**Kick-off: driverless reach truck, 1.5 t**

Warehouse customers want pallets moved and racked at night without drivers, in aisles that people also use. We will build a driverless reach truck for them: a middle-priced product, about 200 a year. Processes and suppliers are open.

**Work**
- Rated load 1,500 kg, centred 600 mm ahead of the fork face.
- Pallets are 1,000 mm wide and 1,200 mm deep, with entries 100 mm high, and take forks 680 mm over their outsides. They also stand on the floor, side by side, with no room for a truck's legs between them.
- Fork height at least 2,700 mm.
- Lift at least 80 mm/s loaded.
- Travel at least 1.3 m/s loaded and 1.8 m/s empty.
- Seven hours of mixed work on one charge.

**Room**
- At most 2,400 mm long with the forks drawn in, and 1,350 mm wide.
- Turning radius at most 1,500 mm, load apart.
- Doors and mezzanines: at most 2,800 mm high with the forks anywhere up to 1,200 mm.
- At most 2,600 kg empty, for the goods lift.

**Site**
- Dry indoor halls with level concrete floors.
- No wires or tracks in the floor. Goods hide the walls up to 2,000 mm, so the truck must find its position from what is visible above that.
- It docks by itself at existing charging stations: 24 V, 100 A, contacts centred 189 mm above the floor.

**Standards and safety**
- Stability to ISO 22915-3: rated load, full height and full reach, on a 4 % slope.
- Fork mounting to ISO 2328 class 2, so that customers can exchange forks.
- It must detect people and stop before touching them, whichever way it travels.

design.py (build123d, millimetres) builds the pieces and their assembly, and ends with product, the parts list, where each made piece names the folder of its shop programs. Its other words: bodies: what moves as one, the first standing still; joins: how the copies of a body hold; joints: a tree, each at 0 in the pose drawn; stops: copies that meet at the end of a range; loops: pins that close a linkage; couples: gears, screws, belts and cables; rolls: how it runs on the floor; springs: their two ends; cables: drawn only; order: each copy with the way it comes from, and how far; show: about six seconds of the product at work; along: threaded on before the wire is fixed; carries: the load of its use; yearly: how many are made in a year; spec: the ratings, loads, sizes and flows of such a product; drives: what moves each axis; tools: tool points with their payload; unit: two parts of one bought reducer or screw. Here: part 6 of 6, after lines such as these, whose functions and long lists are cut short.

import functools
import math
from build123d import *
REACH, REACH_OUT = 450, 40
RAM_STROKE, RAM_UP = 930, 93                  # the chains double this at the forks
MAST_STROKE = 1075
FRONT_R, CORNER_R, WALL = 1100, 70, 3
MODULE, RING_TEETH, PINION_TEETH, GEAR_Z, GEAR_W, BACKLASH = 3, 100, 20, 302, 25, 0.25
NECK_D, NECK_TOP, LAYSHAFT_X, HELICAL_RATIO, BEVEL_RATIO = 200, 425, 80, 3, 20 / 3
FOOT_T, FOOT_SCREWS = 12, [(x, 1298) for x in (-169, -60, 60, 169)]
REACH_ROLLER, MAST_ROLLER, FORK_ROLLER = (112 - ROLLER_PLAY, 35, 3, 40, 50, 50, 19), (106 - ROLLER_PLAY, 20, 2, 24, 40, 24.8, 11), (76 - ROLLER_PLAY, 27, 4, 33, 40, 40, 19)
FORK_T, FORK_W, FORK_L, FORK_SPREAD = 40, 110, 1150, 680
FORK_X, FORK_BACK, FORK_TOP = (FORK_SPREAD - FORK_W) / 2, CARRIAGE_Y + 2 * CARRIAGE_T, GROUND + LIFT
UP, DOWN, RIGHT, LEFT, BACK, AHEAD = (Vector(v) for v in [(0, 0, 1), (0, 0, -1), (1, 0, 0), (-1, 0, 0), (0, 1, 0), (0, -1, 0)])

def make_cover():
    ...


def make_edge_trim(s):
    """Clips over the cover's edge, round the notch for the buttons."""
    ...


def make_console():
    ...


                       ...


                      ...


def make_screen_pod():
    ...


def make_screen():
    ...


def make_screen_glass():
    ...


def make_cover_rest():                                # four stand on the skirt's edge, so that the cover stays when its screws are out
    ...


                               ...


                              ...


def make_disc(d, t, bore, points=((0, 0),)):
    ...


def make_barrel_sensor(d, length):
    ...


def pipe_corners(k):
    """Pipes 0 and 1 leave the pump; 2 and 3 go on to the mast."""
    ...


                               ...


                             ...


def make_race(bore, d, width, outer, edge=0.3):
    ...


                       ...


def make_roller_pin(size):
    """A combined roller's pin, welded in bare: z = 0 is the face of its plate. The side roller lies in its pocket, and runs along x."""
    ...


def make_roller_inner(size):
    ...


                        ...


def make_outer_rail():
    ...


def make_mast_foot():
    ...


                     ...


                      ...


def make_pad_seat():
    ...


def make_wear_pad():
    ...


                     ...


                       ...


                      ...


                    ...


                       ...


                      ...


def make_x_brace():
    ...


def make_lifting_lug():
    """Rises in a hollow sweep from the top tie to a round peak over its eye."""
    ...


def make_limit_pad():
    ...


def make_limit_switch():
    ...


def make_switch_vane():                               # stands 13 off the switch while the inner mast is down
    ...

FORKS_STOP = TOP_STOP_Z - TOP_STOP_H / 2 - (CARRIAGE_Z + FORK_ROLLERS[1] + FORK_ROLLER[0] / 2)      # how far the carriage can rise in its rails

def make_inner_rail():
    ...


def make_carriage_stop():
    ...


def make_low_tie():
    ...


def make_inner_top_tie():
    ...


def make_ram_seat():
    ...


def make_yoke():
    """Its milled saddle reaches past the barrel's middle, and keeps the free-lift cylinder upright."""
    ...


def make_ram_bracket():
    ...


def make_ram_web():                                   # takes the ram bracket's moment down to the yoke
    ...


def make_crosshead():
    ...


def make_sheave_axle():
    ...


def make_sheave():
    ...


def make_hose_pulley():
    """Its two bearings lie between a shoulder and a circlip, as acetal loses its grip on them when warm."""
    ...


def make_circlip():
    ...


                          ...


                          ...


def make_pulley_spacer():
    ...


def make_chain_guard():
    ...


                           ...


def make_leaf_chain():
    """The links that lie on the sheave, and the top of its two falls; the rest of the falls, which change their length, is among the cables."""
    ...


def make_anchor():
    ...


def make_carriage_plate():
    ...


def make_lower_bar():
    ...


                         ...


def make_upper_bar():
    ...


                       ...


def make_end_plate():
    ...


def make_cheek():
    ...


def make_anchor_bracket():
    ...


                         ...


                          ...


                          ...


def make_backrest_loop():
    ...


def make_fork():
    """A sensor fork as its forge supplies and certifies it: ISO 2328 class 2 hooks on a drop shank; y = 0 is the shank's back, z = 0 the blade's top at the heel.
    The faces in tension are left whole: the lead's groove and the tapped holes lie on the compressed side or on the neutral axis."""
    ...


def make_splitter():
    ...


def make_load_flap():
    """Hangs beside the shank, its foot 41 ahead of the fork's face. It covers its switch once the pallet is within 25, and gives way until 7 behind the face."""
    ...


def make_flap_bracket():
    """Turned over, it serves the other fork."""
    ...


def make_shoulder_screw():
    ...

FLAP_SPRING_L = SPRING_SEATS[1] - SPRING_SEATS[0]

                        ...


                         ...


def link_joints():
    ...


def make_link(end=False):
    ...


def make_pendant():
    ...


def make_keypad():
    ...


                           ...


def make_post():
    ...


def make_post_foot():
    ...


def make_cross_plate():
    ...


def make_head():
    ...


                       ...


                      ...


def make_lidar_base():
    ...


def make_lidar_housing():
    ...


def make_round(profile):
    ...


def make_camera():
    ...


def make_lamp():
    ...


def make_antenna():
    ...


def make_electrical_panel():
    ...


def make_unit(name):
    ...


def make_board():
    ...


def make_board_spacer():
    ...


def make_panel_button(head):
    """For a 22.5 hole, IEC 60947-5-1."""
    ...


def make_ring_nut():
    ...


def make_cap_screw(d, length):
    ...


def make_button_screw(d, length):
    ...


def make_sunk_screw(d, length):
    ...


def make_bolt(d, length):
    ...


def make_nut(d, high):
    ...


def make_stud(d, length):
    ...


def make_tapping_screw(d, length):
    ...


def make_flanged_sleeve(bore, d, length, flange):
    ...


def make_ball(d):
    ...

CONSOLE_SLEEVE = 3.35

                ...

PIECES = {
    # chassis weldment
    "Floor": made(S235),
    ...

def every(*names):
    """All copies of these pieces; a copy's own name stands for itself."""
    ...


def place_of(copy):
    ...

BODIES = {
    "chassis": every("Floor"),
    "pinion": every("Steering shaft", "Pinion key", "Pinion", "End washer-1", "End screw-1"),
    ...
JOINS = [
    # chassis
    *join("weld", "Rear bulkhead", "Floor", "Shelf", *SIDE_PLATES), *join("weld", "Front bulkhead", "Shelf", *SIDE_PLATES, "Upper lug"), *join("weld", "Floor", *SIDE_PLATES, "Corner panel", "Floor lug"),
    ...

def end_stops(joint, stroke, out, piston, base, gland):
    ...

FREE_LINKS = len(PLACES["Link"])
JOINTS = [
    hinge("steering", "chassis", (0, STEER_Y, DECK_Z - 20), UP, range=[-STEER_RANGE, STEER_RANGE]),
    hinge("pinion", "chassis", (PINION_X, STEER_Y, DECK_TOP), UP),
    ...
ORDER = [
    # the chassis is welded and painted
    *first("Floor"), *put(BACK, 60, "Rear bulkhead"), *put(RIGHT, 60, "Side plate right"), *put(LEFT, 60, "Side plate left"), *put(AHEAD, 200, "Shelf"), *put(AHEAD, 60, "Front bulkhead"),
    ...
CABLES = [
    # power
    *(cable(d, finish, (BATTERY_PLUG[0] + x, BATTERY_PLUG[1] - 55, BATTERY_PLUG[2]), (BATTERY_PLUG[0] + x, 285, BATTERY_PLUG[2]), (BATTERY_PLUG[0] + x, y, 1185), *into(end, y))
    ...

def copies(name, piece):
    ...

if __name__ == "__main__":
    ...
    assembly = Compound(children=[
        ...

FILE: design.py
        *copies("Hose clamp screw", make_cap_screw(5, 25)),  # Hose clamp screw
        *copies("Mast pressure pipe", make_mast_pressure_pipe()),  # Mast pressure pipe
        *copies("Mast return pipe", make_mast_return_pipe()),  # Mast return pipe
        *copies("Mast foot", make_mast_foot()),  # Mast foot
        *copies("Outer rail", make_outer_rail()),  # Outer rail
        *copies("Mast pad", make_mast_pad()),  # Mast pad
        *copies("Mast shim", make_mast_shim()),  # Mast shim
        *copies("Pad seat", make_pad_seat()),  # Pad seat
        *copies("Pad shim", make_pad_shim()),  # Pad shim
        *copies("Wear pad", make_wear_pad()),  # Wear pad
        *copies("Wear pad screw", make_sunk_screw(5, 12)),  # Wear pad screw
        *copies("Tie block", make_tie_block()),  # Tie block
        *copies("Middle tie", make_middle_tie()),  # Middle tie
        *copies("Brace side", make_brace_side()),  # Brace side
        *copies("Brace bar", make_brace_bar()),  # Brace bar
        *copies("X brace", make_x_brace()),  # X brace
        *copies("Lifting lug", make_lifting_lug()),  # Lifting lug
        *copies("Top tie", make_top_tie()),  # Top tie
        *copies("Limit pad", make_limit_pad()),  # Limit pad
        *copies("Limit switch", make_limit_switch()),  # Limit switch
        *copies("Limit screw", make_cap_screw(5, 45)),  # Limit screw
        *copies("Mast washer", make_disc(30, 3, 17)),  # Mast washer
        *copies("Mast bolt", make_bolt(16, 40)),  # Mast bolt
        *copies("Ram foot screw", make_cap_screw(12, 35)),  # Ram foot screw
        *copies("Reach roller outer", make_roller(REACH_ROLLER)),  # Reach roller outer
        *copies("Reach side roller", make_side_roller()),  # Reach side roller
        *copies("Inner rail", make_inner_rail()),  # Inner rail
        *copies("Low tie", make_low_tie()),  # Low tie
        *copies("Carriage stop", make_carriage_stop()),  # Carriage stop
        *copies("Carriage stop screw", make_cap_screw(10, 25)),  # Carriage stop screw
        *copies("Inner top tie", make_inner_top_tie()),  # Inner top tie
        *copies("Switch vane", make_switch_vane()),  # Switch vane
        *copies("Ram seat", make_ram_seat()),  # Ram seat
        *copies("Yoke", make_yoke()),  # Yoke
        *copies("Ram bracket", make_ram_bracket()),  # Ram bracket
        *copies("Ram web", make_ram_web()),  # Ram web
        *copies("Mast roller inner", make_roller_inner(MAST_ROLLER)),  # Mast roller inner
        *copies("Mast roller pin", make_roller_pin(MAST_ROLLER)),  # Mast roller pin
        *copies("Ram top screw", make_cap_screw(12, 50)),  # Ram top screw
        *copies("Ram seat screw", make_cap_screw(12, 40)),  # Ram seat screw
        *copies("Chain anchor", make_anchor()),  # Chain anchor
        *copies("Anchor nut", make_nut(16, 14.8)),  # Anchor nut
        *copies("Anchor lock nut", make_nut(16, 8)),  # Anchor lock nut
        *copies("Mast roller outer", make_roller(MAST_ROLLER)),  # Mast roller outer
        *copies("Mast side roller", make_side_roller()),  # Mast side roller
        *copies("Crosshead", make_crosshead()),  # Crosshead
        *copies("Crosshead stud", make_stud(12, 30)),  # Crosshead stud
        *copies("Sheave axle", make_sheave_axle()),  # Sheave axle
        *copies("Sheave spacer", make_sheave_spacer()),  # Sheave spacer
        *copies("Sheave bearing inner", make_race(30, 62, 23.8, False)),  # Sheave bearing inner
        *copies("Sheave washer", make_sheave_washer()),  # Sheave washer
        *copies("Sheave bolt", make_bolt(12, 25)),  # Sheave bolt
        *copies("Pulley spacer", make_pulley_spacer()),  # Pulley spacer
        *copies("Pulley bearing inner", make_race(20, 47, 14, False)),  # Pulley bearing inner
        *copies("Leaf chain", make_leaf_chain()),  # Leaf chain
        *copies("Chain guard", make_chain_guard()),  # Chain guard
        *copies("Crosshead ears", make_crosshead_ears()),  # Crosshead ears
        *copies("Chain guard screw", make_cap_screw(6, 20)),  # Chain guard screw
        *copies("Sheave bearing outer", make_race(30, 62, 23.8, True)),  # Sheave bearing outer
        *copies("Sheave", make_sheave()),  # Sheave
        *copies("Pulley bearing outer", make_race(20, 47, 14, True)),  # Pulley bearing outer
        *copies("Cable pulley", make_hose_pulley()),  # Cable pulley
        *copies("Pulley circlip", make_circlip()),  # Pulley circlip
        *copies("Carriage plate", make_carriage_plate()),  # Carriage plate
        *copies("Lower bar", make_lower_bar()),  # Lower bar
        *copies("Upper bar", make_upper_bar()),  # Upper bar
        *copies("Middle bar", make_middle_bar()),  # Middle bar
        *copies("Lobe screw", make_cap_screw(10, 12)),  # Lobe screw
        *copies("Carriage peg", make_carriage_peg()),  # Carriage peg
        *copies("End plate", make_end_plate()),  # End plate
        *copies("Cheek", make_cheek()),  # Cheek
        *copies("Anchor bracket", make_anchor_bracket()),  # Anchor bracket
        *copies("Fork roller inner", make_roller_inner(FORK_ROLLER)),  # Fork roller inner
        *copies("Fork roller pin", make_roller_pin(FORK_ROLLER)),  # Fork roller pin
        *copies("Backrest bow", make_backrest_bow()),  # Backrest bow
        *copies("Backrest rail", make_backrest_rail()),  # Backrest rail
        *copies("Backrest loop", make_backrest_loop()),  # Backrest loop
        *copies("Backrest slat", make_backrest_slat()),  # Backrest slat
        *copies("Backrest washer", make_disc(20, 2, 10.5)),  # Backrest washer
        *copies("Backrest bolt", make_bolt(10, 20)),  # Backrest bolt
        *copies("Fork", make_fork()),  # Fork
        *copies("Fork screw", make_cap_screw(10, 35)),  # Fork screw
        *copies("Tip sensor", make_barrel_sensor(12, 48)),  # Tip sensor
        *copies("Flap switch", make_barrel_sensor(8, 30)),  # Flap switch
        *copies("Flap switch nut", make_nut(8, 4)),  # Flap switch nut
        *copies("Splitter", make_splitter()),  # Splitter
        *copies("Flap spring", make_flap_spring()),  # Flap spring
        *copies("Flap screw", make_shoulder_screw()),  # Flap screw
        *copies("Flap bracket", make_flap_bracket()),  # Flap bracket
        *copies("Flap bracket screw", make_button_screw(6, 12)),  # Flap bracket screw
        *copies("Fork roller outer", make_roller(FORK_ROLLER)),  # Fork roller outer
        *copies("Fork side roller", make_side_roller()),  # Fork side roller
        *copies("Load flap", make_load_flap()),  # Load flap
        *copies("End link", make_link(True)),  # End link
        *copies("End link screw", make_cap_screw(6, 16)),  # End link screw
        *copies("Link", make_link()),  # Link
        *copies("Electrical panel", make_electrical_panel()),  # Electrical panel
        *copies("Panel screw", make_cap_screw(6, 16)),  # Panel screw
        *copies("Traction controller", make_unit("traction")),  # Traction controller
        *copies("Pump controller", make_unit("pump")),  # Pump controller
        *copies("Steering controller", make_unit("steering")),  # Steering controller
        *copies("Main controller", make_unit("main")),  # Main controller
        *copies("Safety controller", make_unit("safety")),  # Safety controller
        *copies("Safety relay", make_unit("relay")),  # Safety relay
        *copies("Main contactor", make_unit("main contactor")),  # Main contactor
        *copies("Charge contactor", make_unit("charge contactor")),  # Charge contactor
        *copies("Main fuse", make_unit("fuse")),  # Main fuse
        *copies("Minus bar", make_unit("minus")),  # Minus bar
        *copies("Steering fuse", make_unit("steering fuse")),  # Steering fuse
        *copies("Control fuse", make_unit("control fuse")),  # Control fuse
        *copies("Charge fuse", make_unit("charge fuse")),  # Charge fuse
        *copies("Horn", make_unit("horn")),  # Horn
        *copies("Converter", make_unit("converter")),  # Converter
        *copies("Radio", make_unit("radio")),  # Radio
        *copies("Unit screw", make_cap_screw(5, 10)),  # Unit screw
        *copies("Board spacer", make_board_spacer()),  # Board spacer
        *copies("Board", make_board()),  # Board
        *copies("Board screw", make_cap_screw(3, 6)),  # Board screw
        *copies("Switch panel right", make_switch_panel_right()),  # Switch panel right
        *copies("Switch panel left", make_switch_panel_left()),  # Switch panel left
        *copies("Switch panel screw", make_cap_screw(6, 16)),  # Switch panel screw
        *copies("Button", make_panel_button([(14.5, 0), (14.5, 7), (11, 9), (0, 9)])),  # Button
        *copies("Key switch", make_panel_button([(14.5, 0), (14.5, 7), (12, 9), (8, 9), (8, 12), (0, 12)])),  # Key switch
        *copies("Button nut", make_ring_nut()),  # Button nut
        *copies("Pendant holder", make_pendant_holder()),  # Pendant holder
        *copies("Holder screw", make_button_screw(6, 12)),  # Holder screw
        *copies("Pendant", make_pendant()),  # Pendant
        *copies("Keypad", make_keypad()),  # Keypad
        *copies("Post foot", make_post_foot()),  # Post foot
        *copies("Post", make_post()),  # Post
        *copies("Cross plate", make_cross_plate()),  # Cross plate
        *copies("Head", make_head()),  # Head
        *copies("Post grommet", make_round([(9, -FOOT_T), (11, -FOOT_T), (11, 0), (13, 0), (13, 2), (9, 2)])),  # Post grommet
        *copies("Foot screw", make_cap_screw(12, 30)),  # Foot screw
        *copies("Level base", make_level_base()),  # Level base
        *copies("Level base screw", make_cap_screw(6, 16)),  # Level base screw
        *copies("Level ball", make_ball(18)),  # Level ball
        *copies("Level spring", make_level_spring()),  # Level spring
        *copies("Level top", make_level_top()),  # Level top
        *copies("Level screw", make_cap_screw(6, 50)),  # Level screw
        *copies("Lidar base", make_lidar_base()),  # Lidar base
        *copies("Lidar housing", make_lidar_housing()),  # Lidar housing
        *copies("Lidar window", make_round([(0, 52), (41, 52), (35, 60), (35, 98), (0, 98)])),  # Lidar window
        *copies("Lidar cap", make_round([(0, 98), (35, 98), (45, 103), (45, 108), (0, 108)])),  # Lidar cap
        *copies("Lidar screw", make_cap_screw(5, 30)),  # Lidar screw
        *copies("Camera", make_camera()),  # Camera
        *copies("Camera dome", make_round([(0, 54), (43, 54), [(30, 82)], (0, 94)])),  # Camera dome
        *copies("Camera screw", make_cap_screw(5, 16)),  # Camera screw
        *copies("Line lamp", make_lamp()),  # Line lamp
        *copies("Line lamp lens", make_round([(0, 22), (23, 22), [(13, 29)], (0, 31)])),  # Line lamp lens
        *copies("Antenna", make_antenna()),  # Antenna
        *copies("Stud nut", make_nut(6, 5.2)),  # Stud nut
        *copies("Console", make_console()),  # Console
        *copies("Console sleeve", make_flanged_sleeve(4.3, 6.5, CONSOLE_SLEEVE, 12)),  # Console sleeve
        *copies("Console screw", make_button_screw(4, 10)),  # Console screw
        *copies("Status lamp", make_panel_button([(14, 0), (14, 2), (10, 3.5), (0, 3.5)])),  # Status lamp
        *copies("Stop button", make_panel_button([(14.5, 0), (14.5, 9), (10, 11), (10, 16), (20, 16), (20, 26, 5), (0, 29)])),  # Stop button
        *copies("Console nut", make_ring_nut()),  # Console nut
        *copies("Lens right", make_lens_right()),  # Lens right
        *copies("Lens left", make_lens_left()),  # Lens left
        *copies("Screen pod", make_screen_pod()),  # Screen pod
        *copies("Pod screw", make_tapping_screw(3.9, 16)),  # Pod screw
        *copies("Screen", make_screen()),  # Screen
        *copies("Screen glass", make_screen_glass()),  # Screen glass
        *copies("Screen screw", make_tapping_screw(2.9, 19)),  # Screen screw
        *copies("Cover", make_cover()),  # Cover
        *copies("Cover rest", make_cover_rest()),  # Cover rest
        *copies("Edge trim right", make_edge_trim(1)),  # Edge trim right
        *copies("Edge trim left", make_edge_trim(-1)),  # Edge trim left
        *copies("Cover sleeve", make_flanged_sleeve(6.4, 9, WALL, 16)),  # Cover sleeve
        *copies("Cover screw", make_button_screw(6, 12)),  # Cover screw
    ])

product = {
    "name": "Driverless reach truck 1.5 t",
    "yearly": 200,
    "pieces": {name: piece if "bought" in piece else {"folder": name.lower().replace(" ", "_"), **piece} for name, piece in PIECES.items()},
    "bodies": BODIES,
    "joins": JOINS,
    "joints": JOINTS,
    "stops": [*end_stops("reach", REACH, REACH_OUT, "Reach piston-1", "Small base-1", "Small gland-1"),
              *end_stops("inner mast", MAST_STROKE, 0, "Ram guide-1", "Small base-2", "Small gland-2"),
              *end_stops("ram", RAM_STROKE, RAM_UP, "Lift piston-1", "Large base-1", "Large gland-1"),
              {"joint": "forks", "at": FORKS_STOP, "between": ["Fork roller outer-2", "Carriage stop-1"]}],
    "loops": [{"between": [f"link {FREE_LINKS}", "reach"], "at": numbers(link_joints()[-2]), "axis": numbers(RIGHT)}],
    "couples": [{"follows": "pinion", "drive": "steering", "ratio": -RING_TEETH / PINION_TEETH, "between": ["Pinion-1", "Ring gear-1"]},
                {"follows": "layshaft", "drive": "drive wheel", "ratio": BEVEL_RATIO, "between": ["Gearbox layshaft-1", "Gearbox output-1"], "unit": True},
                {"follows": "traction rotor", "drive": "layshaft", "ratio": -HELICAL_RATIO, "between": ["Gearbox input-1", "Gearbox layshaft-1"], "unit": True},
                {"follows": "forks", "drive": "ram", "ratio": 2, "cable": True}],      # the two leaf chains
    "springs": [{"copy": copy, "from": ["forks", numbers(place_of(copy).origin)], "to": [f"flap {k + 1}", numbers(place_of(copy).origin + BACK * FLAP_SPRING_L)]} for k, copy in enumerate(every("Flap spring"))],
    "rolls": {"along": numbers(BACK), "wheels": [["drive wheel", "Drive wheel-1"], ["load wheel 1", "Load tyre-1"], ["load wheel 2", "Load tyre-2"]], "driven_by": "drive wheel"},
    # Cylinders: rated at 14 MPa, peak at the relief's 16; the reach cylinder's rating is its pull, its peak its push.
    "drives": [{"joint": "steering", "by": ["Steering gearmotor-1", "Steering shaft-1"], "rated": 270, "peak": 500, "speed": 45},
               {"joint": "drive wheel", "by": ["Traction motor-1", "Traction rotor-1"], "rated": 150, "peak": 400, "speed": 900, "brake": True},
               {"joint": "reach", "by": ["Reach barrel-1", "Reach piston-1"], "rated": 7600, "peak": 20000, "speed": 80, "brake": True},
               {"joint": "inner mast", "by": ["Side barrel-1", "Ram guide-1"], "rated": 19700, "peak": 22600, "speed": 120, "brake": True},
               {"joint": "ram", "by": ["Lift barrel-1", "Lift piston-1"], "rated": 39500, "peak": 45200, "speed": 60, "brake": True}],
    # At full reach the truck's own moment outweighs the rated load's: with the forks at the top, and mast and tyres giving under the load,
    # it stands on the 4 % slope of ISO 22915-3. The pressure sensor stops the lift above the rated load; with the mast out or up it only creeps.
    "tools": [{"on": "Fork-1", "at": [0, FORK_BACK + FORK_T + 600, FORK_TOP], "payload_kg": 1500}],
    "carries": [{"on": every("Fork"), "newtons": 14715}],
    "cables": CABLES,
    "order": ORDER,
    "show": [{"move": {"steering": 60, "ram": -RAM_UP}, "seconds": 0.8}, {"move": {"steering": 0}, "seconds": 0.6}, {"move": {"drive wheel": -200}, "seconds": 0.9},
             {"move": {"reach": REACH - REACH_OUT}, "seconds": 0.9}, {"move": {"ram": RAM_STROKE - RAM_UP}, "seconds": 1.2}, {"move": {"inner mast": MAST_STROKE}, "seconds": 1},
             {"move": {"reach": 0, "drive wheel": 0}, "seconds": 1}],
    "spec": {"grams": 2360000, "volts": 24, "run_hours": 7, "loads": [{"in": barrel, "bar": 160} for barrel in ("Reach barrel-1", "Side barrel-1", "Lift barrel-1")],
             "flows": [{"of": "oil", "bar": 160, "in": numbers(pipe_corners(k)[0] + RIGHT * 5), "out": numbers(pipe_corners(k)[-1] + UP * 5), "bore": 8} for k in (0, 1)]},
}
